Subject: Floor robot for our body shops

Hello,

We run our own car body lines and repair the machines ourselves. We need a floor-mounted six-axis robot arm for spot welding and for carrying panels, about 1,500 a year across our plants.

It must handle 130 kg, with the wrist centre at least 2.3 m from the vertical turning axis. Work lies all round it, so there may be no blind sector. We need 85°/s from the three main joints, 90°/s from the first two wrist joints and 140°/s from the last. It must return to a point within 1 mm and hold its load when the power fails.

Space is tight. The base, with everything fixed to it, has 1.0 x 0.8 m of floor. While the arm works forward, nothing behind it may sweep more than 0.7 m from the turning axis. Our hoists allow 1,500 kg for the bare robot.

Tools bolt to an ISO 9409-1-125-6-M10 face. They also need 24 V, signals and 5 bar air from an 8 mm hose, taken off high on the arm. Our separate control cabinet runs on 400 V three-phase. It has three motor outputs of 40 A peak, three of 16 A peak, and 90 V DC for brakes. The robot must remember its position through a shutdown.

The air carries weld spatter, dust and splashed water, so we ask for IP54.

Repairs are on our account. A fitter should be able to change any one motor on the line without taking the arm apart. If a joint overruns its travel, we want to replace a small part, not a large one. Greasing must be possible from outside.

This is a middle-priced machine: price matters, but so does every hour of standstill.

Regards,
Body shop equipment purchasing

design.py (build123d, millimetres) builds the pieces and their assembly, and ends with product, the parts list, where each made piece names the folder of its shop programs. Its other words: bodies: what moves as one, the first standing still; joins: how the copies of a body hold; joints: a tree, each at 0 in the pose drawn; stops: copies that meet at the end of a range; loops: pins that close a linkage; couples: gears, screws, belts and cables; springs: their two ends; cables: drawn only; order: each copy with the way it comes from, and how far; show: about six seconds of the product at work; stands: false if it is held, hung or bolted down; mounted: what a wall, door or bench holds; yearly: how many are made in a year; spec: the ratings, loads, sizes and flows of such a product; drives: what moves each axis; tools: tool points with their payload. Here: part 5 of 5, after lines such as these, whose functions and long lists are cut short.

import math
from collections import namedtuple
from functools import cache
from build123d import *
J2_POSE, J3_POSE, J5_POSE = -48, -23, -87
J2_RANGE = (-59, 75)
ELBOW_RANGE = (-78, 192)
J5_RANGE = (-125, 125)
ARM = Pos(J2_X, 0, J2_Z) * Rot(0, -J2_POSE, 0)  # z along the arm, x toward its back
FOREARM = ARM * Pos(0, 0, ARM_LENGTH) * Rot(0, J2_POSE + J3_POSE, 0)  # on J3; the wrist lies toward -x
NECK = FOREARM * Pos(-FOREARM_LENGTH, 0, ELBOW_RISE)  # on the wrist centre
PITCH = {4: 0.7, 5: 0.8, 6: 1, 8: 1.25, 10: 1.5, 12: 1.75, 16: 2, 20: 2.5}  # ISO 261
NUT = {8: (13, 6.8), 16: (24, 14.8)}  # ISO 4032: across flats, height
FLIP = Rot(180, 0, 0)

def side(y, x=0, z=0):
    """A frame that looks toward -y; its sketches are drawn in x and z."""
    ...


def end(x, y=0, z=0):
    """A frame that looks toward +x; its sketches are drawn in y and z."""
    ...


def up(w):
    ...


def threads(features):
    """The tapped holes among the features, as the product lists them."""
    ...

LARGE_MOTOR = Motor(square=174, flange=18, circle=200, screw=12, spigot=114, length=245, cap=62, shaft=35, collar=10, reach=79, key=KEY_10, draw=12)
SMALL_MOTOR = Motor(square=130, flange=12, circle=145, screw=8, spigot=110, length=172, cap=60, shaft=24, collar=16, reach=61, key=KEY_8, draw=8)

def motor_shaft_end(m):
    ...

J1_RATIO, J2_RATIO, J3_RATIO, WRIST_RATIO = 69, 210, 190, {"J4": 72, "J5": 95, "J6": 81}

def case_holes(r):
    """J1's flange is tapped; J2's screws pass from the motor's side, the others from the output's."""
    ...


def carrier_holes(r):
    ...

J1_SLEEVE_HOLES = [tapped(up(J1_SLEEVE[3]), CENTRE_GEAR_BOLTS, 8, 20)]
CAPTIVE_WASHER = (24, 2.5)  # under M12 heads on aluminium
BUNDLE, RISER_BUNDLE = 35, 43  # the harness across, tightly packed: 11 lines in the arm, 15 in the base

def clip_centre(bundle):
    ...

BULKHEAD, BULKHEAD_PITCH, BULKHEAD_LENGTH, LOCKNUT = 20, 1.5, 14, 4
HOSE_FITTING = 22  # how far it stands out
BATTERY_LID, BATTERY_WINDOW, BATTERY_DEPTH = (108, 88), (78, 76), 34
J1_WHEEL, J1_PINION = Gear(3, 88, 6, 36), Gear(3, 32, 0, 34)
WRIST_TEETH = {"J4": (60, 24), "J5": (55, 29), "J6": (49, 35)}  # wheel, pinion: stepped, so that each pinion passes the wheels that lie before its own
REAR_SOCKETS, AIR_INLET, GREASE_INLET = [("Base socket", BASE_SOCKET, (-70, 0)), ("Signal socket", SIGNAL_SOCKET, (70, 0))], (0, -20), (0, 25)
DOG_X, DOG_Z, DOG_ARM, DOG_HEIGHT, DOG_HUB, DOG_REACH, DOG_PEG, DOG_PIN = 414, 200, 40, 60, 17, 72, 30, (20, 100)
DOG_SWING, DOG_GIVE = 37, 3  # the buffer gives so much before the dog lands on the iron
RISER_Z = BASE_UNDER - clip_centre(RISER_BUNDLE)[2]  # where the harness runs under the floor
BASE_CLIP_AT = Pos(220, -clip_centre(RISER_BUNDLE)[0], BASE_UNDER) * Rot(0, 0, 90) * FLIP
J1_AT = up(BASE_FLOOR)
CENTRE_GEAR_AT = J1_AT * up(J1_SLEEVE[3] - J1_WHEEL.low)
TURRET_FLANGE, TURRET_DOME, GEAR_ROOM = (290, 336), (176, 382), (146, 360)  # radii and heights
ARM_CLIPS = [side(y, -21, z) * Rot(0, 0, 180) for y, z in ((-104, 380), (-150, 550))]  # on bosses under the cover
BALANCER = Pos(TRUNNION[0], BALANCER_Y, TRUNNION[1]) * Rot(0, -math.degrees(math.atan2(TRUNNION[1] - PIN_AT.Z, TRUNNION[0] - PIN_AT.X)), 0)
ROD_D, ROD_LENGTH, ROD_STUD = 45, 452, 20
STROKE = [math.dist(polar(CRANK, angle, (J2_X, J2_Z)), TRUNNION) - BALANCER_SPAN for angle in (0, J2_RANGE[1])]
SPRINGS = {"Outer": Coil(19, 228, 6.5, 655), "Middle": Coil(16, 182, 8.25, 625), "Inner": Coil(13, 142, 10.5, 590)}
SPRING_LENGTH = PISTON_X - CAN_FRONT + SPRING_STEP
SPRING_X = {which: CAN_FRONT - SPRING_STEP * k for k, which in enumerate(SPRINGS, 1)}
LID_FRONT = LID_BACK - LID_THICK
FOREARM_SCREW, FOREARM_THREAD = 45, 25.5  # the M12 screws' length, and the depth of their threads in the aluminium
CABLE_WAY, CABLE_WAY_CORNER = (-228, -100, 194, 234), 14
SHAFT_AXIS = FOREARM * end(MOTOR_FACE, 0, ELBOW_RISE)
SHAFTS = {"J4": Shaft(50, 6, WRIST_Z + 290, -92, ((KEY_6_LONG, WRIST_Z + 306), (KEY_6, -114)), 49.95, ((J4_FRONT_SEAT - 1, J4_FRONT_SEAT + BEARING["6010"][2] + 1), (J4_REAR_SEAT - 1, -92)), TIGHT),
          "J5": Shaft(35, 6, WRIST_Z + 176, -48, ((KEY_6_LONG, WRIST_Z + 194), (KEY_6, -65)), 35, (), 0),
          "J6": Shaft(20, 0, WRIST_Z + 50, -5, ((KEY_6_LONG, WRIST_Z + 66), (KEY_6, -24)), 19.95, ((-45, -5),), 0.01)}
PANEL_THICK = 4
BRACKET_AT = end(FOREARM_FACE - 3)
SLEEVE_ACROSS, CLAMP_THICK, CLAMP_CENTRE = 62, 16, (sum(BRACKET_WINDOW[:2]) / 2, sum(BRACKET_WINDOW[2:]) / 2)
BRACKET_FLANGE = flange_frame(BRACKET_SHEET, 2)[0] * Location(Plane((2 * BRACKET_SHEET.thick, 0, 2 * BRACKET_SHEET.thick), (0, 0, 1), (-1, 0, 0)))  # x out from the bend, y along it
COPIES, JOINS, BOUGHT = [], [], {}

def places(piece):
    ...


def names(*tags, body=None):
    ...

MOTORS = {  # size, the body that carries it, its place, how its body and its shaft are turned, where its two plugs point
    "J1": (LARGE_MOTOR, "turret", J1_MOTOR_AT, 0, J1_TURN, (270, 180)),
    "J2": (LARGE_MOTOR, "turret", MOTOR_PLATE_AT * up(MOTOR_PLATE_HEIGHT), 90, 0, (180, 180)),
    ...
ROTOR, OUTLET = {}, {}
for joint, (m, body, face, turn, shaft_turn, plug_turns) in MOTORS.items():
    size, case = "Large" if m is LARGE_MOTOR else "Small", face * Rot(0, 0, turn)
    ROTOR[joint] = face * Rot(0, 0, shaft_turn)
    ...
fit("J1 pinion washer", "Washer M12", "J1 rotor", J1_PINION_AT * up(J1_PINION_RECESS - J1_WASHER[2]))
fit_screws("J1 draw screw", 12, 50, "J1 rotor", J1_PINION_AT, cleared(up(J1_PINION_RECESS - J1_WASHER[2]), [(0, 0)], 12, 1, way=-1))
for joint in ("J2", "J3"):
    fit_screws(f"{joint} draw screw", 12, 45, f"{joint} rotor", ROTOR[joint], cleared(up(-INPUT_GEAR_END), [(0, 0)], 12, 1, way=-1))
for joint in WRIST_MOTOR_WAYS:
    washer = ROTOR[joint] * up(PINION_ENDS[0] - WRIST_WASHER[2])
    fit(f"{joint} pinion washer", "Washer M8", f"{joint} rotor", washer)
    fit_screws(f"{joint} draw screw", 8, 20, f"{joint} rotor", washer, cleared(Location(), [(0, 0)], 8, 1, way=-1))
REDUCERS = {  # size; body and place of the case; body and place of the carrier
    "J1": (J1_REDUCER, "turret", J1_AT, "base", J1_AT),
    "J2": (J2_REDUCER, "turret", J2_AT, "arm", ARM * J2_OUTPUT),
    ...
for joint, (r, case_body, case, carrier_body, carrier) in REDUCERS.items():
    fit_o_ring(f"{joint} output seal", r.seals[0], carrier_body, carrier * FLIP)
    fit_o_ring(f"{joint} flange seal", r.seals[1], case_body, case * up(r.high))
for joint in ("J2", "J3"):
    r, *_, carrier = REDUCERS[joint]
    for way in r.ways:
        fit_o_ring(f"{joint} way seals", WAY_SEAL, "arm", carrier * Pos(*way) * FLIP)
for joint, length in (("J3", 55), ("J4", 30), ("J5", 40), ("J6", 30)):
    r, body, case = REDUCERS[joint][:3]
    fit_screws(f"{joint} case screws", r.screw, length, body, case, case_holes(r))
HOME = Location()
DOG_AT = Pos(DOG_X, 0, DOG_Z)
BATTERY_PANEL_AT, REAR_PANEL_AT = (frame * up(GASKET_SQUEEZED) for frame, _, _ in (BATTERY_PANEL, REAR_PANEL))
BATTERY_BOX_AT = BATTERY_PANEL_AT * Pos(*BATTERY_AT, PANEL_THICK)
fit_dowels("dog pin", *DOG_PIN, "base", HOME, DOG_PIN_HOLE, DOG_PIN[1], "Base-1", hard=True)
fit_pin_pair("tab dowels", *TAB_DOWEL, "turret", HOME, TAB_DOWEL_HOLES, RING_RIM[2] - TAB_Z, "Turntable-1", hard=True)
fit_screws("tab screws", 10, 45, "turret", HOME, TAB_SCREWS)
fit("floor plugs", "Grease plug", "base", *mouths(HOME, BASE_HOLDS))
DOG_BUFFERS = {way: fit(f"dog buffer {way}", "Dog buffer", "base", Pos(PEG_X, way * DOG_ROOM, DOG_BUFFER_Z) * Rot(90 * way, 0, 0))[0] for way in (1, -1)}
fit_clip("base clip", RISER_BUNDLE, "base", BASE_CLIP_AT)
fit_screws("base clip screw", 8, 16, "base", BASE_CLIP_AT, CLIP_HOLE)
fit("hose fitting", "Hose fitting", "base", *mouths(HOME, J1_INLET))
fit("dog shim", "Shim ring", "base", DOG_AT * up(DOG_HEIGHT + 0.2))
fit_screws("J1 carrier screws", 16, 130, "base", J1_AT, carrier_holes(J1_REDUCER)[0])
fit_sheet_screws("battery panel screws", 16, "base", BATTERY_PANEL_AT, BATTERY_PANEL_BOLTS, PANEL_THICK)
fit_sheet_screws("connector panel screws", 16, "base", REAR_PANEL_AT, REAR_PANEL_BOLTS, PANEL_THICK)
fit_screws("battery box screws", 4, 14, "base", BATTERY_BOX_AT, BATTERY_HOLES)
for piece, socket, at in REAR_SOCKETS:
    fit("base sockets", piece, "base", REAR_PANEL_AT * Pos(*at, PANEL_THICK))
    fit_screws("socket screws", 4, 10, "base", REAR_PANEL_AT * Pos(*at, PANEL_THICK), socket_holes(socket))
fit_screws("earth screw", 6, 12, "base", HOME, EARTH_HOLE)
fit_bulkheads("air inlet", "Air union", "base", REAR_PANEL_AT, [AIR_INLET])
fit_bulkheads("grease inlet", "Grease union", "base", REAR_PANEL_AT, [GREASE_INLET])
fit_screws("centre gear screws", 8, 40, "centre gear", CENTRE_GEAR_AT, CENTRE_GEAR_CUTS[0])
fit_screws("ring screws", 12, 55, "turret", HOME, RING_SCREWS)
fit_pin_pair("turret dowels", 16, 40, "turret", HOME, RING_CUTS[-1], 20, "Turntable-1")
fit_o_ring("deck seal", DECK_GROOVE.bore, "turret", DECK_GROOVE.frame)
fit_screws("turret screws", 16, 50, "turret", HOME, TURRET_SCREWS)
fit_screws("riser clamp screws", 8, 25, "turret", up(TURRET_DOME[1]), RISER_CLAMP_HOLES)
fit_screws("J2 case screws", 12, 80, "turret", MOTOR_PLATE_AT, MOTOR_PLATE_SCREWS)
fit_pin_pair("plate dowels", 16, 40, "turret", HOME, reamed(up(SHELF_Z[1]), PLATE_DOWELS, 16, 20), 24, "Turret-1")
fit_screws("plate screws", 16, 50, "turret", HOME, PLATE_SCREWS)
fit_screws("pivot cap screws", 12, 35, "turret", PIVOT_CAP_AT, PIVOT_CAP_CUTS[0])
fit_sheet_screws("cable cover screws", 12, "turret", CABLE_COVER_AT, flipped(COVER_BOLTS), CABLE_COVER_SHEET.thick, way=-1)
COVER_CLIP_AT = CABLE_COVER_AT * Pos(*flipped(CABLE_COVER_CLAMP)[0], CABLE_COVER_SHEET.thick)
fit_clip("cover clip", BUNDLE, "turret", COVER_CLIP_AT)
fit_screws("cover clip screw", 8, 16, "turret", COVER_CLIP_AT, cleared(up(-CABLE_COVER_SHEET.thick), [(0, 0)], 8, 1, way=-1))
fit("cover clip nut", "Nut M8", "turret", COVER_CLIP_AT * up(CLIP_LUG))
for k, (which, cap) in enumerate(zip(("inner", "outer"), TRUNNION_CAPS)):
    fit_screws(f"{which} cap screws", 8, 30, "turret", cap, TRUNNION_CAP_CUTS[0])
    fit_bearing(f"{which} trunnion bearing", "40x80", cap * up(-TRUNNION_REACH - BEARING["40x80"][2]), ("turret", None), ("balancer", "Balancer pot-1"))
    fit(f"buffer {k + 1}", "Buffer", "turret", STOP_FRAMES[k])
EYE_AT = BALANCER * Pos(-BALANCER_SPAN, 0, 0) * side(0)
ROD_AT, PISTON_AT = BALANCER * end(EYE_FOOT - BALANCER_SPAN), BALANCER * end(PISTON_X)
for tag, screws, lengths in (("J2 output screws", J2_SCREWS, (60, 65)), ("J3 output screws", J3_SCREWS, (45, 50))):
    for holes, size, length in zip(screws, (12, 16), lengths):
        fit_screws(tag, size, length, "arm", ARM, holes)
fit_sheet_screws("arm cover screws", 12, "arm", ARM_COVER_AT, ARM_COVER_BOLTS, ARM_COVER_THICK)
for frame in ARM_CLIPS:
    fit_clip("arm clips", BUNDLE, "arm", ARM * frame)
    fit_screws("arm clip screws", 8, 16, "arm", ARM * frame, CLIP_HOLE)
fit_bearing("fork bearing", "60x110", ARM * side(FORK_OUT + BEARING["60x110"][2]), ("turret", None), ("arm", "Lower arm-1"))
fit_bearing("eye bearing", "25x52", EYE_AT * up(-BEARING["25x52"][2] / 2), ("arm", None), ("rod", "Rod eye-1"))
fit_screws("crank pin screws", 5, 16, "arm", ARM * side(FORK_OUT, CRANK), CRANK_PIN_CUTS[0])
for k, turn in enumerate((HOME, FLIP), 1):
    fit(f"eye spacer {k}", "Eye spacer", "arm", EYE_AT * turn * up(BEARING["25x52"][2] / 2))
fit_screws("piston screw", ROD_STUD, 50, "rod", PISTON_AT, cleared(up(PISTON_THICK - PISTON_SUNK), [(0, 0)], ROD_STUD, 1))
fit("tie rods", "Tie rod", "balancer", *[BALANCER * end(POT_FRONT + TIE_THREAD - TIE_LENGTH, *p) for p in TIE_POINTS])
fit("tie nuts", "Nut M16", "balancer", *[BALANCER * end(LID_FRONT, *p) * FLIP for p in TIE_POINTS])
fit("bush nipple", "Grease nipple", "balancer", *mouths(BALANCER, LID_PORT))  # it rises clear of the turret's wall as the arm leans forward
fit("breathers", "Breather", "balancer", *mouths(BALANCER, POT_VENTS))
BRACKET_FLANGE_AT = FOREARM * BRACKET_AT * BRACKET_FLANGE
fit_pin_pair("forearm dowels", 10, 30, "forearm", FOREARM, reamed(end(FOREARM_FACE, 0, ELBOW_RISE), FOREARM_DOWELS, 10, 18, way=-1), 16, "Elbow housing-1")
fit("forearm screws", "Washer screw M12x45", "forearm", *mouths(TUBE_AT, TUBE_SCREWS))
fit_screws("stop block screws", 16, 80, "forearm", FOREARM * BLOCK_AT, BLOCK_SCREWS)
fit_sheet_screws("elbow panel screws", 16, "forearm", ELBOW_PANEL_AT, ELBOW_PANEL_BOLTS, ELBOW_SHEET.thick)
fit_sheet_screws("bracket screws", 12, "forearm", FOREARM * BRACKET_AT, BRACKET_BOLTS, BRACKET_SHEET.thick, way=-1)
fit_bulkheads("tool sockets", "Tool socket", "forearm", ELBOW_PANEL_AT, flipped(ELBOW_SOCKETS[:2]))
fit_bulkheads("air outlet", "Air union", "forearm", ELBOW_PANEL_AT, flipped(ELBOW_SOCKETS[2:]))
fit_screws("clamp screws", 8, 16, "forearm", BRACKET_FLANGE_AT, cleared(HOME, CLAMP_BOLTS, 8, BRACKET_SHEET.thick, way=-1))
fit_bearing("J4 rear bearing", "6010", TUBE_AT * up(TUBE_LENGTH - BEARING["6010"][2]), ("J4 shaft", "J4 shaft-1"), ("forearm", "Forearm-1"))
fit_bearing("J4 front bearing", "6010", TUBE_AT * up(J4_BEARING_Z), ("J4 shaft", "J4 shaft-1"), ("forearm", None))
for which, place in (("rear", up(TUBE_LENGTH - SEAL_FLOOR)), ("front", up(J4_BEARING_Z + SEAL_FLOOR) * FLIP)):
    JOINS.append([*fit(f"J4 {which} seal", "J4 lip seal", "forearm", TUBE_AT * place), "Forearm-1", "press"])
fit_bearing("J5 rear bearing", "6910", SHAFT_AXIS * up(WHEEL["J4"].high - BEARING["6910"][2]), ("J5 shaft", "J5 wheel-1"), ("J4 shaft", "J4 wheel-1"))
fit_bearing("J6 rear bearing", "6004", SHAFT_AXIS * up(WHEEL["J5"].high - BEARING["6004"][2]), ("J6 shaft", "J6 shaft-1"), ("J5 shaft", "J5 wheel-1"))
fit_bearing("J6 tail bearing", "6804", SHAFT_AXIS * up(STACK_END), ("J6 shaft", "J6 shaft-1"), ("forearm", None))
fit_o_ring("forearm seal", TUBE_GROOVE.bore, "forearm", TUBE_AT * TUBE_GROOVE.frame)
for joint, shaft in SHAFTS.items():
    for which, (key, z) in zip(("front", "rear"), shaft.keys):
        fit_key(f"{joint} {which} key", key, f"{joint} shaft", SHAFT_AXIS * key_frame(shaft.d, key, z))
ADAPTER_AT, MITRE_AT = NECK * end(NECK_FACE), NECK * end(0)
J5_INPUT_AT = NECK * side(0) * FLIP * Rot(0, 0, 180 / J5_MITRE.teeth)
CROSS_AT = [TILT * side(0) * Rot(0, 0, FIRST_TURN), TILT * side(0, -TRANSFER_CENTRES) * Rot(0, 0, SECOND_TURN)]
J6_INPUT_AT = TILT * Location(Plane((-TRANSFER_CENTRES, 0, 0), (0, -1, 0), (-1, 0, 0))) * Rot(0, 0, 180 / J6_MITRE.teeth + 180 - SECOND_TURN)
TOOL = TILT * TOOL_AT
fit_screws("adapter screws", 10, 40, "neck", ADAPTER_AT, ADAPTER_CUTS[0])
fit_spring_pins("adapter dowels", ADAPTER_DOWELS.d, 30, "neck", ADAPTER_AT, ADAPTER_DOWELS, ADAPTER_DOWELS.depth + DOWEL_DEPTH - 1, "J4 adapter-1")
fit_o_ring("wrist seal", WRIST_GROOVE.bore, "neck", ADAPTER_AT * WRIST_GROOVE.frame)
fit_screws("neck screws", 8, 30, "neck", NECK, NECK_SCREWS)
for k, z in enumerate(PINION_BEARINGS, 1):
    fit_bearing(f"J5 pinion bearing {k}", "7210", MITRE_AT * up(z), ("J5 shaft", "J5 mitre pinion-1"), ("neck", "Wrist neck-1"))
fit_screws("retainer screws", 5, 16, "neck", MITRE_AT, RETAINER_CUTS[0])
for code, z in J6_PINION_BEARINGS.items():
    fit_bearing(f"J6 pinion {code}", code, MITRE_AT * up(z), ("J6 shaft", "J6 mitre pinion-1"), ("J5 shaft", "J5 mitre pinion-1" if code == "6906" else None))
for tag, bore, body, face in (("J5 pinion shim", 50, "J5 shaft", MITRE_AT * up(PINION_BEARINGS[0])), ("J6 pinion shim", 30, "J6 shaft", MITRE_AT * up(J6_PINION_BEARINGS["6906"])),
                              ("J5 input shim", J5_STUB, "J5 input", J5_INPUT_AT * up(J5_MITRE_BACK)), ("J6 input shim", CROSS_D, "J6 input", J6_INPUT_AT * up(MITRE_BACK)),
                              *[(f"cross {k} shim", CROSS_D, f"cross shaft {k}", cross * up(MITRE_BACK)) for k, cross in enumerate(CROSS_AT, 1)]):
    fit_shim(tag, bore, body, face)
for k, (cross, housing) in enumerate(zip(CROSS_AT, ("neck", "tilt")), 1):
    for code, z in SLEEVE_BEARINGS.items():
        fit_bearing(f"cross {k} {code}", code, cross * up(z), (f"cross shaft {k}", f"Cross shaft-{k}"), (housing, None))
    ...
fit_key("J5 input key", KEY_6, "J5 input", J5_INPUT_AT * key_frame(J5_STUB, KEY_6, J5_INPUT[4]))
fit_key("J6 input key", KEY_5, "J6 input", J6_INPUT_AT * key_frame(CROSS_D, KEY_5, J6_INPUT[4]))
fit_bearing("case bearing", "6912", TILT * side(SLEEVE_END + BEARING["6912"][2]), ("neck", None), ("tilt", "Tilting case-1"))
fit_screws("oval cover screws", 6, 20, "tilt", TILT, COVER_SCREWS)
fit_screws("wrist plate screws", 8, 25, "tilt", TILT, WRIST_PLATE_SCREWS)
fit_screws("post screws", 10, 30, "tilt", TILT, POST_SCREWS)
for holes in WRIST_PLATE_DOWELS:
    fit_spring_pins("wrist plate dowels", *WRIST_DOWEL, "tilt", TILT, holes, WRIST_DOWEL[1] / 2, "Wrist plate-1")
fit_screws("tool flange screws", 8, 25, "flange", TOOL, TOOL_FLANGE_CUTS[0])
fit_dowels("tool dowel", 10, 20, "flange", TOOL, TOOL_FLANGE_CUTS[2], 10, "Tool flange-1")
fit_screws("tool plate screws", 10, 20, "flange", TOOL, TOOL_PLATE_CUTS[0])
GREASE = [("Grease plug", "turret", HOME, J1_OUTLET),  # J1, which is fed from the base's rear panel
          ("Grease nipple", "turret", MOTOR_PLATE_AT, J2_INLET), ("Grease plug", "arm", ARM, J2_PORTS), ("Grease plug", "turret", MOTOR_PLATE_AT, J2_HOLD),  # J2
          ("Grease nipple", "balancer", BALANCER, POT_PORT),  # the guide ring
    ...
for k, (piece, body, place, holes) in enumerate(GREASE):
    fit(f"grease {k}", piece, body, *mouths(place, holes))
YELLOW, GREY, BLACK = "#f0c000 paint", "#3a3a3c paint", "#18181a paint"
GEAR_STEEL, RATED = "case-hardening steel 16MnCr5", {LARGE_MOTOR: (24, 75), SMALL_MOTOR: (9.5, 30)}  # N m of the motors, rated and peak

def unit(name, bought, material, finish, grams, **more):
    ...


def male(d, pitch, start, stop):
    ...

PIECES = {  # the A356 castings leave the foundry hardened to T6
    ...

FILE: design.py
    **unit("Washer screw M12x45", f"socket head screw M12 x {FOREARM_SCREW} with captive hardened washer, ISO 10644", "alloy steel 42CrMo4", "blackened steel", 60, threads=[male(12, PITCH[12], 0, CAPTIVE_WASHER[1] - FOREARM_SCREW)]),
    **{f"Nut M{size}": {"bought": f"ISO4032 M{size}"} for size in NUT}, "Rod stud": {"bought": f"ROD M{ROD_STUD}x50"}, **BOUGHT,
}
for size, m, bought, grams in (("Large", LARGE_MOTOR, "AC servo motor 400 V, 5 kW at 2000 rpm, 24 N m at 13 A, to 3100 rpm, with 42 N m brake 90 V, absolute encoder and thermal protector", (14800, 5600, 2900, 400, 300)),
                               ("Small", SMALL_MOTOR, "AC servo motor 400 V, 2 kW at 2000 rpm, 9.5 N m at 5 A, to 3100 rpm, with 12 N m brake 90 V, absolute encoder and thermal protector", (6000, 2100, 1300, 400, 200))):
    for part, material, finish, mass in zip(("body", "rotor", "brake", "encoder", "cap"), ("steel C45",) * 3 + ("aluminium A380", "PA6-GF30"), (BLACK, "bright steel", "zinc steel", "aluminium", "#c8202a plastic"), grams):
        PIECES |= unit(f"{size} motor {part}", bought, material, finish, mass, **({"threads": threads(motor_shaft_end(m))} if part == "rotor" else {}))
for joint, bought, grams in (("J1", f"hollow cycloidal reducer, 4000 N m, {J1_RATIO} to 1", (38000, 52000, 6000)), ("J2", f"cycloidal reducer, 4400 N m, {J2_RATIO} to 1", (23000, 42000, 1150)),
                             ("J3", f"cycloidal reducer, 3700 N m, {J3_RATIO} to 1", (14000, 29000, 1150)), ("J4", f"hollow cycloidal reducer, 1300 N m, {WRIST_RATIO['J4']} to 1", (4000, 6000, 550)),
                             ("J5", f"cycloidal reducer, 1300 N m, {WRIST_RATIO['J5']} to 1", (5000, 7000, 550)), ("J6", f"cycloidal reducer, 750 N m, {WRIST_RATIO['J6']} to 1", (4000, 5200, 270))):
    r = REDUCERS[joint][0]
    for part, finish, mass, holes in zip(("case", "carrier", "input"), (BLACK, "blackened steel", "bright steel"), grams, ([case_holes(r)], carrier_holes(r), J1_SLEEVE_HOLES * (joint == "J1"))):
        PIECES |= unit(f"{joint} reducer {part}", bought, "alloy steel 42CrMo4", finish, mass, threads=threads(holes))


def ones(*pieces):
    return [p if p[-2] == "-" else f"{p}-1" for p in pieces]


BODIES = {
    "base": ones("Base", "Cable tube", "Battery panel", "Battery gasket", "Battery box", "Connector panel", "Connector gasket", "J1 reducer carrier"),
    "dog": ones("Stop dog"),
    "turret": ones("Turret", "Turntable", "Stop tab", "J1 reducer case", "J1 lip seal", "J2 reducer case", "Motor plate", "Side plate", "Pivot cap", "Trunnion cap-1", "Trunnion cap-2", "Cable cover", "Riser clamp"),
    "centre gear": ones("Centre gear", "J1 reducer input"),
    "arm": ones("Lower arm", "Arm cover", "Crank pin", "J2 reducer carrier", "J3 reducer carrier"),
    "balancer": ones("Balancer pot", "Balancer tube", "Balancer lid", "Rod bush", "Rod wiper", "Outer spring", "Middle spring", "Inner spring"),
    "rod": ones("Balancer rod", "Rod stud", "Rod eye", "Piston", "Guide ring"),
    "forearm": ones("Elbow housing", "Stop block", "J3 reducer case", "Elbow panel", "Cable bracket", "Cable clamp", "Forearm", "J4 reducer case"),
    "neck": ones("Wrist neck", "Bearing spacer", "Bearing retainer", "J4 adapter", "J4 reducer carrier", "J5 reducer case", "Pivot sleeve-1"),
    "tilt": ones("Tilting case", "Oval cover", "Wrist plate", "J5 lip seal", "J5 reducer carrier", "J6 reducer case", "Pivot sleeve-2"),
    "flange": ones("Tool flange", "Sealing cap", "Tool plate", "Centring ring", "J6 reducer carrier"),
    "J1 rotor": ones("J1 pinion"), "J2 rotor": ones("J2 reducer input"), "J3 rotor": ones("J3 reducer input"),
    "J4 rotor": ones("End pinion-1"), "J5 rotor": ones("Middle pinion"), "J6 rotor": ones("J6 pinion"),
    "J4 shaft": ones("J4 shaft", "J4 wheel", "J4 reducer input"), "J5 shaft": ones("J5 shaft", "J5 wheel", "J5 mitre pinion", "Pinion spacer", "Shaft nut"), "J6 shaft": ones("J6 shaft", "J6 wheel", "J6 mitre pinion"),
    "J5 input": ones("J5 reducer input", "J5 mitre gear"), "J6 input": ones("J6 reducer input", "J6 mitre gear-3"),
    **{f"cross shaft {k}": ones(f"Cross shaft-{k}", f"Transfer gear-{k}", f"J6 mitre gear-{k}") for k in (1, 2)},
}
JOINS += [[*ones(a, b), "press"] for a, b in (
    ("Cable tube", "Base"), ("J1 lip seal", "Turret"), ("J5 lip seal", "Tilting case"), ("Sealing cap", "Tool flange"), ("Rod bush", "Balancer lid"), ("Rod wiper", "Rod bush"), ("Guide ring", "Piston"),
    *[(f"{j} wheel", f"{j} shaft") for j in SHAFTS], ("Pivot sleeve-1", "Wrist neck"), ("Pivot sleeve-2", "Tilting case"),
    ("J5 mitre gear", "J5 reducer input"), ("J6 mitre gear-3", "J6 reducer input"),
    *[(f"{gear}-{k}", f"Cross shaft-{k}") for gear in ("J6 mitre gear", "Transfer gear") for k in (1, 2)], ("Centring ring", "Tool plate"))]


def spot(frame, *point):
    return [round(c, 4) for c in (frame * Pos(*point)).position]


def toward(frame, *way):
    return [round(c, 7) for c in (frame * Pos(*way or (0, 0, 1))).position - frame.position]


def hinge(name, on, moves, frame, **more):
    return {"name": name, "type": "hinge", "on": on, "moves": moves, "at": spot(frame, 0, 0, 0), "axis": toward(frame), **more}


def from_pose(limits, pose):
    return [limit - pose for limit in limits]


JOINTS = [
    hinge("J1", "base", "turret", J1_AT, range=[-180, 180]),
    hinge("J2", "turret", "arm", ARM * side(0), range=from_pose(J2_RANGE, J2_POSE)),
    hinge("J3", "arm", "forearm", FOREARM * side(0) * FLIP, range=from_pose(ELBOW_RANGE, J2_POSE + J3_POSE)),
    hinge("J4", "forearm", "neck", MITRE_AT, range=[-360, 360]),
    hinge("J5", "neck", "tilt", NECK * side(0) * FLIP, range=from_pose(J5_RANGE, J5_POSE)),
    hinge("J6", "tilt", "flange", TOOL, range=[-360, 360]),
    hinge("dog", "base", "dog", DOG_AT, range=[-DOG_SWING, DOG_SWING], holds_by="load"),  # it lies on its pocket's floor until the stop tab pushes it over
    hinge("balancer swing", "turret", "balancer", BALANCER * side(0), range=[-38, 4]),
    {"name": "balancer stroke", "type": "slide", "on": "balancer", "moves": "rod", "at": spot(BALANCER, LID_FRONT, 0, 0), "axis": toward(BALANCER, -1, 0, 0), "range": [STROKE[0] - 1, STROKE[1] + 1]},
    hinge("centre gear", "turret", "centre gear", CENTRE_GEAR_AT),
    *[hinge(f"{j} rotor", MOTORS[j][1], f"{j} rotor", ROTOR[j]) for j in MOTORS],
    *[hinge(f"{j} shaft", "forearm", f"{j} shaft", SHAFT_AXIS) for j in SHAFTS],  # they also run in each other, and J5's pinion in the neck
    hinge("J5 input", "neck", "J5 input", J5_INPUT_AT),
    hinge("cross shaft 1", "tilt", "cross shaft 1", CROSS_AT[0]),  # its turn counts from the tilting case, but its bearings sit in the neck's sleeve
    hinge("cross shaft 2", "tilt", "cross shaft 2", CROSS_AT[1]), hinge("J6 input", "tilt", "J6 input", J6_INPUT_AT),
]


def couple(follows, drive, ratio, *between, **more):
    return {"follows": follows, "drive": drive, "ratio": ratio, "between": ones(*between), **more}


J1_STAGE, WRIST_STAGE = J1_WHEEL.teeth / J1_PINION.teeth, {j: wheel / pinion for j, (wheel, pinion) in WRIST_TEETH.items()}
# The wrist is a differential: J4 also turns the J5 and J6 shafts with it, and J5 the J6 shaft, one to one, and the controller adds these turns to the motors.
COUPLES = [
    couple("centre gear", "J1", -J1_RATIO, "J1 reducer input", "J1 reducer carrier", unit=True),
    couple("J1 rotor", "centre gear", -J1_STAGE, "J1 pinion", "Centre gear"),
    couple("J2 rotor", "J2", -J2_RATIO, "J2 reducer input", "J2 reducer carrier", unit=True),
    couple("J3 rotor", "J3", -J3_RATIO, "J3 reducer input", "J3 reducer carrier", unit=True),
    couple("J4 shaft", "J4", WRIST_RATIO["J4"], "J4 reducer input", "J4 reducer carrier", unit=True),
    couple("J5 input", "J5", WRIST_RATIO["J5"], "J5 reducer input", "J5 reducer carrier", unit=True),
    couple("J6 input", "J6", WRIST_RATIO["J6"], "J6 reducer input", "J6 reducer carrier", unit=True),
    couple("J5 shaft", "J5 input", -1, "J5 mitre pinion", "J5 mitre gear"),
    couple("cross shaft 2", "J6 input", -1, "J6 mitre gear-2", "J6 mitre gear-3"),
    couple("cross shaft 1", "cross shaft 2", -1, "Transfer gear-1", "Transfer gear-2"),
    couple("J6 shaft", "cross shaft 1", -1, "J6 mitre pinion", "J6 mitre gear-1"),
    *[couple(f"{j} rotor", f"{j} shaft", -WRIST_STAGE[j], pinion, f"{j} wheel") for j, pinion in (("J4", "End pinion-1"), ("J5", "Middle pinion"), ("J6", "J6 pinion"))],
]
J6_PEAK = 1500  # N m: the amplifier's current limit. J6's mitre gears then carry 26 N m, 1100 MPa on their flanks; 13 N m at the motor's rating
WRIST_TOTAL = {j: ratio * WRIST_STAGE[j] for j, ratio in WRIST_RATIO.items()}
# "rated" takes the gearing's losses off, as for lifting. With 130 kg and the forearm level, gravity puts 3190 + 4590 sin(J2) N m on J2, and the balancer takes up to 4900:
# at most 3360 N m are left leaning forward and 3500 leaning back, of the drive's 4030. A load centred 0.3 m out from the tool face adds 380.
DRIVES = [{"joint": j, "by": [names(f"{j} motor")[k] for k in (0, 4)], "rated": round(RATED[MOTORS[j][0]][0] * ratio * efficiency, -1), "peak": round(RATED[MOTORS[j][0]][1] * ratio * efficiency, -1),
           "speed": speed, "brake": True, **more}
          for j, ratio, efficiency, speed, more in (("J1", J1_RATIO * J1_STAGE, 0.8, 95, {}), ("J2", J2_RATIO, 0.8, 86, {}), ("J3", J3_RATIO, 0.8, 95, {}), ("J4", WRIST_TOTAL["J4"], 0.75, 100, {}),
                                                    ("J5", WRIST_TOTAL["J5"], 0.75, 100, {"with": "J4"}), ("J6", WRIST_TOTAL["J6"], 0.7, 160, {"with": "J5", "peak": J6_PEAK}))]


# ---------------------------------------------------------------- order of assembly
# Every screw goes in with thread locker, which also seals the few that end in a grease room; the gear rooms are filled last. Neither is listed
# The balancer's lid is closed in a press, and its nuts are run on there. For its pin the arm stands upright, and four M12 jack screws in the pot's vents lift the piston 3 mm off its rest.
# A bearing that is tight on both rings is pressed on its shaft first, and then drops into its warmed seat: in the J4 and J5 wheels, the forearm, the neck and the J5 pinion.
# The transfer gears go on warm. The wrist slides on with its brakes released, and is turned until the keys find their ways.
def put(copies, frame=None, travel=0):
    """They come down the frame's z."""
    return {"put": [c if c[0] == "@" else ones(c)[0] for c in ([copies] if isinstance(copies, str) else copies)], **({"from": toward(frame), "travel": travel} if frame else {})}


def lay(tag, travel=60, turn=HOME):
    """The listed copies of that tag, down their own z."""
    return {"put": names(tag), "from": toward(next(c.place for c in COPIES if c.tag == tag) * turn), "travel": travel}


def lay_round(tag, travel):
    """A circle of screws round a tube: each quarter comes in from its side."""
    copies = [(name, c.place) for name, c in zip(names(tag), [c for c in COPIES if c.tag == tag])]
    centre, size = sum((place.position for _, place in copies), Vector()) / len(copies), len(copies) // 4
    quarters = [copies[k:k + size] for k in range(0, len(copies), size)]
    return [{"put": [name for name, _ in quarter], "path": [toward(quarter[0][1], 0, 0, travel), list(sum((place.position - centre for _, place in quarter), Vector()).normalized() * 70)]} for quarter in quarters]


def group(name, *steps):
    return {"group": name, "steps": list(steps)}


def motor_group(joint, *steps):
    return group(f"{joint} motor", {"put": names(f"{joint} motor")}, lay(f"{joint} motor seal", 100), lay(f"{joint} motor key"),
                 lay(f"{joint} Power plug", 16), lay(f"{joint} Encoder plug", 16), *steps)


def pinion_steps(joint, pinion):
    return put(pinion, ROTOR[joint] * FLIP, 130), lay(f"{joint} pinion washer", 40, FLIP), lay(f"{joint} draw screw", 80)


def motor_steps(joint):
    return put(f"@{joint} motor", ROTOR[joint], 300), lay(f"{joint} motor screws", 330)


def reducer_group(joint, *steps):
    return group(f"{joint} reducer", put([f"{joint} reducer {part}" for part in ("case", "carrier", "input")]), lay(f"{joint} output seal"), lay(f"{joint} flange seal", 120), *steps)


def cartridge(k):
    cross = CROSS_AT[k - 1]
    return group(f"cartridge {k}", put(f"Cross shaft-{k}"), lay(f"cross {k} 6302", 50, FLIP), lay(f"cross {k} shim", 40, FLIP), lay(f"cross {k} inner key"), put(f"J6 mitre gear-{k}", cross * FLIP, 40),
                 put(f"Pivot sleeve-{k}", cross, 100), lay(f"cross {k} 6002", 40))


NEAR, FAR = side(0), side(0) * FLIP
AHEAD, BEHIND = MITRE_AT * FLIP, MITRE_AT
ORDER = [
    group("base", put("Base"), lay("base clip", 120), lay("base clip screw", 120), lay("hose fitting", 120), lay("floor plugs", 120)), put("@base"),
    *[{"put": [name], "path": [[0, -40 * way, 0], [0, 0, 28], [-70, 0, 0], [0, 0, 90]]} for way, name in DOG_BUFFERS.items()],
    group("dog", put("Stop dog"), put("Shim ring", HOME, 20)), put("@dog", HOME, 110) | {"turn": {"at": [400, 95, DOG_Z], "axis": [0, 0, 1], "angle": -90}}, lay("dog pin", 120),
    put("Cable tube", HOME, 200),
    reducer_group("J1"), put("@J1 reducer", HOME, 300), lay("J1 carrier screws", 180), put("Centre gear", HOME, 100), lay("centre gear screws"),
    group("turntable", put("Turntable"), put("Stop tab", FLIP, 40), lay("tab dowels"), lay("tab screws")), put("@turntable", HOME, 200), lay("ring screws", 80), lay("turret dowels"), lay("deck seal", 120),
    group("turret", put("Turret"), put("J1 lip seal", FLIP, 90)), put("@turret", HOME, 150), lay("turret screws", 130),
    {"put": ["Riser clamp-1"], "path": [[0, 0, 12], [0, -120, 0], [0, 0, 150]]}, lay("riser clamp screws", 40),
    motor_group("J1", *pinion_steps("J1", "J1 pinion")), *motor_steps("J1"),
    reducer_group("J2", lay("J2 way seals")), put("@J2 reducer", FAR, 250), put("Motor plate", FAR, 150), lay("J2 case screws", 180),
    motor_group("J2"), *motor_steps("J2"), lay("J2 draw screw", 120), lay("buffer 1", 30), lay("buffer 2", 30),
    group("arm", put("Lower arm"), lay("fork bearing"), lay("arm clips", 200), lay("arm clip screws", 200)), put("@arm", NEAR, 400), lay("J2 output screws", 300),
    group("rod", put("Piston"), put("Guide ring", PISTON_AT * FLIP, 40), put("Balancer rod", PISTON_AT * FLIP, 40), lay("piston screw", 80)),
    group("lid", put("Balancer lid"), put("Rod bush", PISTON_AT, 60), put("Rod wiper", PISTON_AT * FLIP, 20), lay("bush nipple", 20)),
    group("eye", put("Rod eye"), lay("eye bearing"), lay("eye spacer 1"), lay("eye spacer 2"), put("Rod stud", PISTON_AT, 40)),
    group("balancer", put("Balancer pot"), lay("inner trunnion bearing"), lay("outer trunnion bearing"), put("Balancer tube", PISTON_AT * FLIP, 150), put("@rod", PISTON_AT * FLIP, 400),
          *[put(f"{which} spring", PISTON_AT * FLIP, 480) for which in SPRINGS], lay("tie rods", 60, FLIP), put("@lid", PISTON_AT * FLIP, 200), lay("tie nuts"), put("@eye", PISTON_AT * FLIP, 60), lay("breathers", 20)),
    put("@balancer", PISTON_AT, 700), put("Trunnion cap-1", FAR, 120), lay("inner cap screws"),
    put("Crank pin", NEAR, 260), lay("crank pin screws"), lay("plate dowels"), {"put": ["Side plate-1"], "path": [[0, 0, 20], [0, -250, 0]]}, {"put": names("plate screws"), "path": [[0, 0, 55], [0, 35, 0]]},
    put("Pivot cap", NEAR, 120), lay("pivot cap screws"), put("Trunnion cap-2", NEAR, 120), lay("outer cap screws"),
    reducer_group("J3", lay("J3 way seals")), motor_group("J3"),
    group("elbow", put("Elbow housing"), put("@J3 reducer", NEAR, 100), lay("J3 case screws", 80), put("Stop block", NEAR, 60), lay("stop block screws", 100), *motor_steps("J3"), lay("J3 draw screw", 120), lay("forearm dowels")),
    put("@elbow", FAR, 400), lay("J3 output screws", 100),
    group("J6 shaft", put("J6 shaft"), lay("J6 rear bearing"), lay("J6 rear key"), put("J6 wheel", BEHIND, 80), lay("J6 tail bearing", 20)),
    group("J5 wheel", put("J5 wheel"), lay("J5 rear bearing", 50, FLIP)),
    group("J5 shaft", put("J5 shaft"), lay("J5 rear key"), put("@J5 wheel", BEHIND, 80)),
    group("shafts", put("J4 shaft"), lay("J4 rear bearing", 80), lay("J4 rear key"), put("J4 wheel", BEHIND, 80), put("@J5 shaft", BEHIND, 1050), put("@J6 shaft", BEHIND, 1100)),
    reducer_group("J4"),
    group("forearm", put("Forearm"), lay("forearm seal"), lay("J4 rear seal"), lay("J4 front seal"), put("@shafts", BEHIND, 1100), lay("J4 front bearing", 320, FLIP),
          lay("J4 front key", 12), put("@J4 reducer", AHEAD, 320), lay("J4 case screws"), put("J4 adapter", AHEAD, 260), lay("adapter screws"), lay("adapter dowels"), lay("wrist seal", 260), lay("J5 front key"), lay("J6 front key")),
    put("@forearm", AHEAD, 200), *lay_round("forearm screws", 50),
    *[step for j, pinion in (("J6", "J6 pinion"), ("J5", "Middle pinion"), ("J4", "End pinion-1")) for step in (motor_group(j, *pinion_steps(j, pinion)), *motor_steps(j))],
    group("J6 mitre pinion", put("J6 mitre pinion"), lay("J6 pinion shim", 160), lay("J6 pinion 6906", 160), lay("J6 pinion 6806", 100)),
    group("mitre pinions", put("J5 mitre pinion"), lay("J5 pinion shim", 140), lay("J5 pinion bearing 1", 140), put("Pinion spacer", BEHIND, 120), put("Bearing spacer", BEHIND, 120),
          lay("J5 pinion bearing 2"), put("Shaft nut", BEHIND, 30), put("@J6 mitre pinion", AHEAD, 170)),
    cartridge(1), cartridge(2),
    reducer_group("J5", lay("J5 input shim", 40, FLIP), lay("J5 input key"), put("J5 mitre gear", J5_INPUT_AT * FLIP, 50)),

    reducer_group("J6", lay("J6 input shim", 40, FLIP), lay("J6 input key"), put("J6 mitre gear-3", J6_INPUT_AT * FLIP, 50)),
    group("tilting case", put("Tilting case"), put("J5 lip seal", NEAR, 60), lay("case bearing"), put("@cartridge 2", NEAR, 120), put("@J6 reducer", TOOL, 80), lay("J6 case screws", 90)),
    group("wrist plate", put("Wrist plate"), lay("wrist plate dowels", 20)),
    group("wrist", put("Wrist neck"), put("@mitre pinions", BEHIND, 240), put("Bearing retainer", BEHIND, 40), lay("retainer screws", 40),
          put("@cartridge 1", NEAR, 80), put("@J5 reducer", FAR, 80), lay("J5 case screws", 90), put("@tilting case", NEAR, 280),
          put("@wrist plate", FAR, 60), lay("wrist plate screws"), lay("post screws"),
          *[step for k in (1, 2) for step in (lay(f"cross {k} outer key", 12), put(f"Transfer gear-{k}", NEAR, 60), lay(f"cross {k} washer", 20), lay(f"cross {k} screw", 30))],
          put("Oval cover", NEAR, 40), lay("oval cover screws")),
    put("@wrist", AHEAD, 220), *lay_round("neck screws", 36),
    put("Tool flange", TOOL, 40), lay("tool flange screws"), put("Sealing cap", TOOL, 30), lay("tool dowel"),
    group("tool plate", put("Tool plate"), put("Centring ring", TOOL * FLIP, 20)), put("@tool plate", TOOL, 40), lay("tool plate screws"),
    group("bracket", put("Cable bracket"), put("Cable clamp", BRACKET_FLANGE_AT, 30), lay("clamp screws", 30)), put("@bracket", AHEAD, 40), lay("bracket screws", 30),
    group("elbow panel", put("Elbow panel"), *[lay(tag, 30) for tag in ("tool sockets", "tool sockets nuts", "air outlet", "air outlet nuts")]), put("@elbow panel", AHEAD, 20), lay("elbow panel screws", 30),
    put("Arm cover", NEAR, 30), lay("arm cover screws"),
    group("cable cover", put("Cable cover"), lay("cover clip", 150), lay("cover clip screw", 30), lay("cover clip nut", 30)), put("@cable cover", end(0) * FLIP, 250), lay("cable cover screws"),
    group("connector panel", put("Connector panel"), *map(lay, ("base sockets", "socket screws", "air inlet", "air inlet nuts", "grease inlet", "grease inlet nuts"))), put("Connector gasket", REAR_PANEL_AT, 20),
    put("@connector panel", REAR_PANEL_AT, 40),
    lay("connector panel screws"), lay("earth screw"),
    put("Battery gasket", NEAR, 20), put("Battery panel", NEAR, 30), lay("battery panel screws"), put("Battery box", NEAR, 60), lay("battery box screws"),
    *[lay(f"grease {k}", 20) for k in range(len(GREASE))],
]

# ---------------------------------------------------------------- harness
# Supply, from the cabinet (400 V three-phase, with its breaker and the amplifier's fuses), through the base's rear panel:
#   400 V three-phase, 40 A peak each: the cabinet's six-axis amplifier to the J1, J2 and J3 motors, 4 x 4 mm2, by the base socket's nine 40 A poles
#   400 V three-phase, 16 A peak each: the same amplifier to the J4, J5 and J6 motors, 4 x 1.5 mm2, by nine of its 16 A poles
#     all six are wound for 1.9 N m/A: these currents give 75 and 30 N m, and the axes' top speeds, 3030 rpm at most, ask 350 V
#   earth: the fourth core of each power cable from its motor's frame to the base socket's earth terminal, and the cabinet's earth lead to the screw beside the panel
#   90 V DC, 0.4 A each: the amplifier's brake outputs to the six brakes, one pair in each power cable, by twelve more of its 16 A poles
#   5 V DC, 0.3 A each, one data pair and a screen: the amplifier's feedback inputs to the six encoders, which also report the thermal protectors, by 30 of the signal socket's 72 poles
#   6 V DC, fused at 1 A: four D cells in the base, by two of its poles into the encoder cables, keep the counts while the power is off
#   24 V DC, 2 A, with inputs and outputs: 24 of its poles to the two tool sockets on the elbow housing
#   air at 5 bar: an 8 mm hose from the union between the sockets to the union on the elbow housing; the tool has the valves
# The two stop channels, with the buttons on cabinet and pendant, drop the amplifier's contactors and the brake supply in the cabinet.
# The harness is clamped on both sides of each joint: under the base's floor and on the turret's dome for J1, on the cable cover and low in the arm for J2, high in the arm and on the bracket for J3.
# J1's half turn is spread over 1.15 m, 155 degrees a metre, by a loop under the floor. For J2 the harness bows through the fork, 750 long between clips that come 630 apart at most.
FRAMES = {"base": HOME, "turret": HOME, "arm": ARM, "forearm": FOREARM}
RISER = [("base", (300, 0, RISER_Z - 20), (-1, 0, 0)), ("base", spot(BASE_CLIP_AT, *clip_centre(RISER_BUNDLE)), (-1, 0, 0)), ("base", (140, -85, 48), (-0.3, -1, -0.2)), ("base", (0, -205, 36), (-1, 0, 0)),
         ("base", (-195, -40, 36), (-0.1, 1, 0)), ("base", (-120, 45, 40), (1, 0, 0.1)), ("base", (-40, 15, 58), (1, -0.4, 0.7)), ("base", (0, 0, 150), (0, 0, 1)),
         ("turret", (0, 0, TURRET_DOME[1] + 8), (0, 0, 1))]
TO_ARM = [("turret", (-28, -80, 464), (-0.6, -1, 0.1)), ("turret", (-160, -165, 440), (-1, -0.2, 0)), ("turret", (-262, -198, 425), (-1, -0.35, 0)), ("turret", spot(COVER_CLIP_AT, *clip_centre(BUNDLE)), (0, 0, 1)),
          ("turret", (-402, -175, 700), (-0.1, 0.1, 1)), ("arm", (-122, -190, 120), (0, 0, 1)), ("arm", (-50, -135, 290), (0.1, 0.3, 1)), *[("arm", spot(frame, *clip_centre(BUNDLE)), (0, 0, 1)) for frame in ARM_CLIPS]]
CLAMPED = [("forearm", spot(BRACKET_AT * BRACKET_FLANGE, *CLAMP_CENTRE, 0), (0, 1, 0))]
LOOP = [("arm", (-57, -208, 640), (0, -0.4, 1)), ("arm", (-48, -270, 795), (0.35, -0.3, 1)), ("arm", (5, -338, 875), (0.5, -1, 0.4)), ("arm", (25, -430, 880), (-0.2, -1, -0.3)),
        ("arm", (-70, -510, 815), (-1, -0.1, -0.5)), ("forearm", (-320, -460, 120), (0.1, 0.8, 1)), ("forearm", (-275, -360, 210), (0.9, 1, 0.6)), *CLAMPED]  # 980 long: the elbow's range asks 930
WAY_Y, WAY_Z = CABLE_WAY[1] - 19, sum(CABLE_WAY[2:]) / 2
ELBOW = [("forearm", (CLAMPED[0][1][0] + 2, -188, WAY_Z + 10), (0.1, 1, -0.2)), ("forearm", (-156, WAY_Y, WAY_Z), (1, 0, 0)), ("forearm", (-110, WAY_Y, WAY_Z), (1, 0, 0))]
BEHIND_MOTORS = [("forearm", (20, WAY_Y, WAY_Z - 6), (1, 0, -0.15)), ("forearm", (150, -62, 145), (0.3, 1, -0.7)), ("forearm", (146, 15, 104), (0, 1, -0.2))]
LAY = {  # where each line lies in the bundle: in the base, in the arm
    ("J1", "Power"): ((3.5, 14), None), ("J1", "Encoder"): ((-10, -15), None), ("J2", "Power"): ((1, -14.5), None), ("J2", "Encoder"): ((-13, 12), None),
    ("J3", "Power"): ((12.5, -7), (5, -9.5)), ("J3", "Encoder"): ((2, 3.5), (-5.5, -1)), ("J4", "Power"): ((-16, 3.5), (-10, 6.5)), ("J4", "Encoder"): ((-6, 9), (-1, 5)),
    ("J5", "Power"): ((-6, -0.5), (6.5, 10.5)), ("J5", "Encoder"): ((17.5, 2), (13.5, -3)), ("J6", "Power"): ((-14.5, -7), (-7.5, -10)), ("J6", "Encoder"): ((2.5, -4), (6, 1.5)),
    "supply": ((13.5, 11.5), (13, 4.5)), "signals": ((-7, 16.5), (-13.5, -2.5)), "air": ((10, 4.5), (-3, 13)),
}


def strand(route, slots=((0, 0), (0, 0))):
    """One cable of a bundle, that far to the side of the bundle's middle and across it: up to the riser clamp, and beyond."""
    points, aside = [], Vector(0, 1, 0)
    for k, (body, point, way) in enumerate(route):
        slot = slots[k >= len(RISER)]
        way = Vector(toward(FRAMES[body], *way)).normalized()
        aside = (aside - way * aside.dot(way)).normalized()
        points.append([body, list(Vector(spot(FRAMES[body], *point)) + aside * slot[0] + way.cross(aside) * slot[1]), list(way)])
    return points


def cable(d, finish, start, route, slots, tail, last):
    """From the rear panel along the bundle's route, then on its own by tail to the frame where it ends."""
    body = (tail or route)[-1][0]
    return {"d": d, "finish": finish, "through": [["base", spot(start, 0, 0, 0), [-1, 0, 0]], *strand(route, slots), *strand(tail), [body, spot(last, 0, 0, 0), toward(last * FLIP)]]}


def contact(socket, pin):
    return REAR_PANEL_AT * Pos(*REAR_SOCKETS[socket][2]) * Pos(*PINS[pin], PANEL_THICK - 16)


UPPER = RISER + TO_ARM + LOOP + ELBOW
PINS = [(u, v) for v in (-28, -14, 0, 14, 28) for u in (-7.5, 7.5)]
RUNS = {  # diameter, route, its own last points
    ("J1", "Power"): (13, RISER, [("turret", (62, 45, 456), (1, 0.25, 0.2)), ("turret", (165, 55, 462), (1, 0.4, 0.2)), ("turret", (205, 140, 545), (0, 0.2, 1))]),
    ("J1", "Encoder"): (7, RISER, [("turret", (60, 32, 438), (1, 0.15, 0.15)), ("turret", (170, 38, 470), (0.4, 0, 1)), ("turret", (180, 45, 660), (0, 0.1, 1))]),
    ("J2", "Power"): (13, RISER, [("turret", (-18, 85, 460), (-0.1, 1, 0.15)), ("turret", (-45, 220, 480), (-0.4, 1, 0.5)), ("turret", (-160, 323, 615), (-1, 0.1, 0.3))]),
    ("J2", "Encoder"): (7, RISER, [("turret", (-35, 85, 442), (-0.1, 1, 0.1)), ("turret", (-50, 260, 460), (-0.3, 1, 0.5)), ("turret", (-170, 389, 630), (-1, 0.1, 0.3))]),
    ("J3", "Power"): (13, UPPER + BEHIND_MOTORS, [("forearm", (135, 110, 112), (-0.7, 1, 0.1))]),
    ("J3", "Encoder"): (7, UPPER + BEHIND_MOTORS, [("forearm", (125, 170, 98), (-0.6, 1, 0))]),
    ("J4", "Power"): (10, UPPER, []),
    ("J4", "Encoder"): (7, UPPER, [("forearm", (52, -127, 222), (1, 0, 0))]),
    ("J5", "Power"): (10, UPPER + BEHIND_MOTORS, [("forearm", (120, 110, 135), (-0.6, 0.8, 0.6)), ("forearm", (35, 165, 205), (-0.5, 0.2, 1))]),
    ("J5", "Encoder"): (7, UPPER + BEHIND_MOTORS, [("forearm", (125, 110, 145), (-0.4, 0.6, 1))]),
    ("J6", "Power"): (10, UPPER + BEHIND_MOTORS, [("forearm", (115, 88, 130), (-1, 0.5, 0.4))]),
    ("J6", "Encoder"): (7, UPPER + BEHIND_MOTORS, [("forearm", (112, 66, 98), (-1, 0.5, 0.2))]),
}
CABLES = [cable(d, "black rubber", contact(kind == "Encoder", k // 2), route, LAY[joint, kind], tail, OUTLET[joint, kind]) for k, ((joint, kind), (d, route, tail)) in enumerate(RUNS.items())]
AIR_UNIONS = [place * up(-BULKHEAD_LENGTH) for place in places("Air union")]
TOOL_LINES = [(7, "black rubber", contact(1, 6 + k), LAY[line], places("Tool socket")[k] * up(-BULKHEAD_LENGTH)) for k, line in enumerate(("supply", "signals"))]
for k, (d, finish, start, slots, last) in enumerate(TOOL_LINES + [(8, "#e8c020 plastic", AIR_UNIONS[0], LAY["air"], AIR_UNIONS[1])]):
    tail = [("forearm", (95, 118 + 8 * k, 150), (-1, 0.4, 0.2)), ("forearm", (-82, 135 + 8 * k, 120), (-0.6, 0, -1)), ("forearm", (-118 + 8 * k, 90, 10 - 10 * k), (-0.3, -1, -0.6))]
    CABLES.append(cable(d, finish, start, UPPER + BEHIND_MOTORS, slots, tail, last * FLIP))
CABLES.append({"d": SLEEVE_ACROSS, "finish": "#55524e fabric", "through": strand(LOOP)})  # the sleeve round the loop at the elbow
CABLES.append({"d": 5, "finish": "black rubber", "through": [  # from the batteries to the signal socket
    ["base", spot(BATTERY_BOX_AT, 0, 0, -BATTERY_DEPTH), [0, 1, 0]], ["base", [135, -200, 78], [0.4, 1, 0]], ["base", [205, -105, 80], [1, 0.6, -0.2]], ["base", [290, -70, 25], [1, 0.6, -0.2]], ["base", [345, 40, 25], [0.4, 1, 0.2]],
    ["base", spot(contact(1, 9), 0, 0, 0), [1, 0, 0]]]})
CABLES.append({"d": 8, "finish": "black rubber", "through": [  # the grease hose of J1
    ["base", spot(places("Grease union")[0], 0, 0, -BULKHEAD_LENGTH), [-1, 0, 0]], ["base", [340, 45, 85], [-1, 0.6, -0.7]], ["base", [250, 92, 42], [-1, 0, 0]], ["base", [40, 92, 40], [-1, 0, 0]],
    ["base", spot(places("Hose fitting")[0], 0, 0, HOSE_FITTING), [0, 0, 1]]]})


product = {
    "name": "Six-axis floor robot, 130 kg",
    "yearly": 1500,
    "pieces": PIECES,
    "bodies": {body: copies + names(body=body) for body, copies in BODIES.items()},
    "joins": JOINS,
    "joints": JOINTS,
    "loops": [{"between": ["rod", "arm"], "at": spot(EYE_AT, 0, 0, 0), "axis": toward(EYE_AT)}],
    "couples": COUPLES,
    "stops": [{"joint": "dog", "at": -way * DOG_SWING, "between": ["Stop dog-1", name]} for way, name in DOG_BUFFERS.items()],
    "springs": [{"copy": f"{which} spring-1", "from": ["balancer", spot(BALANCER, x, 0, 0)], "to": ["rod", spot(BALANCER, x + SPRING_LENGTH, 0, 0)]} for which, x in SPRING_X.items()],
    "drives": DRIVES,
    "tools": [{"on": "Tool flange-1", "at": spot(TOOL, 0, 0, 0), "payload_kg": 130}],
    "cables": CABLES,
    "order": ORDER,
    "show": [
        {"move": {"J2": 45, "J3": 70, "J5": 87}, "seconds": 1.3},
        {"move": {"J1": 70, "J2": 85, "J3": 85, "J5": 10, "J6": 120}, "seconds": 1.3},
        {"move": {"J1": 0, "J2": 50, "J3": 100, "J4": 90, "J5": 130, "J6": 0}, "seconds": 1.3},
        {"move": {"J1": -70, "J2": 80, "J3": 80, "J4": 0, "J5": 10, "J6": -120}, "seconds": 1.3},
        {"move": {"J1": 0, "J2": 0, "J3": 0, "J5": 0, "J6": 0}, "seconds": 1.3},
    ],
    "stands": False,
    "mounted": ["Base-1"],
    "spec": {"grams": 1300000, "volts": 400, "ip": 54, "mates": [["Tool flange-1", "PCD 125"]]},
}
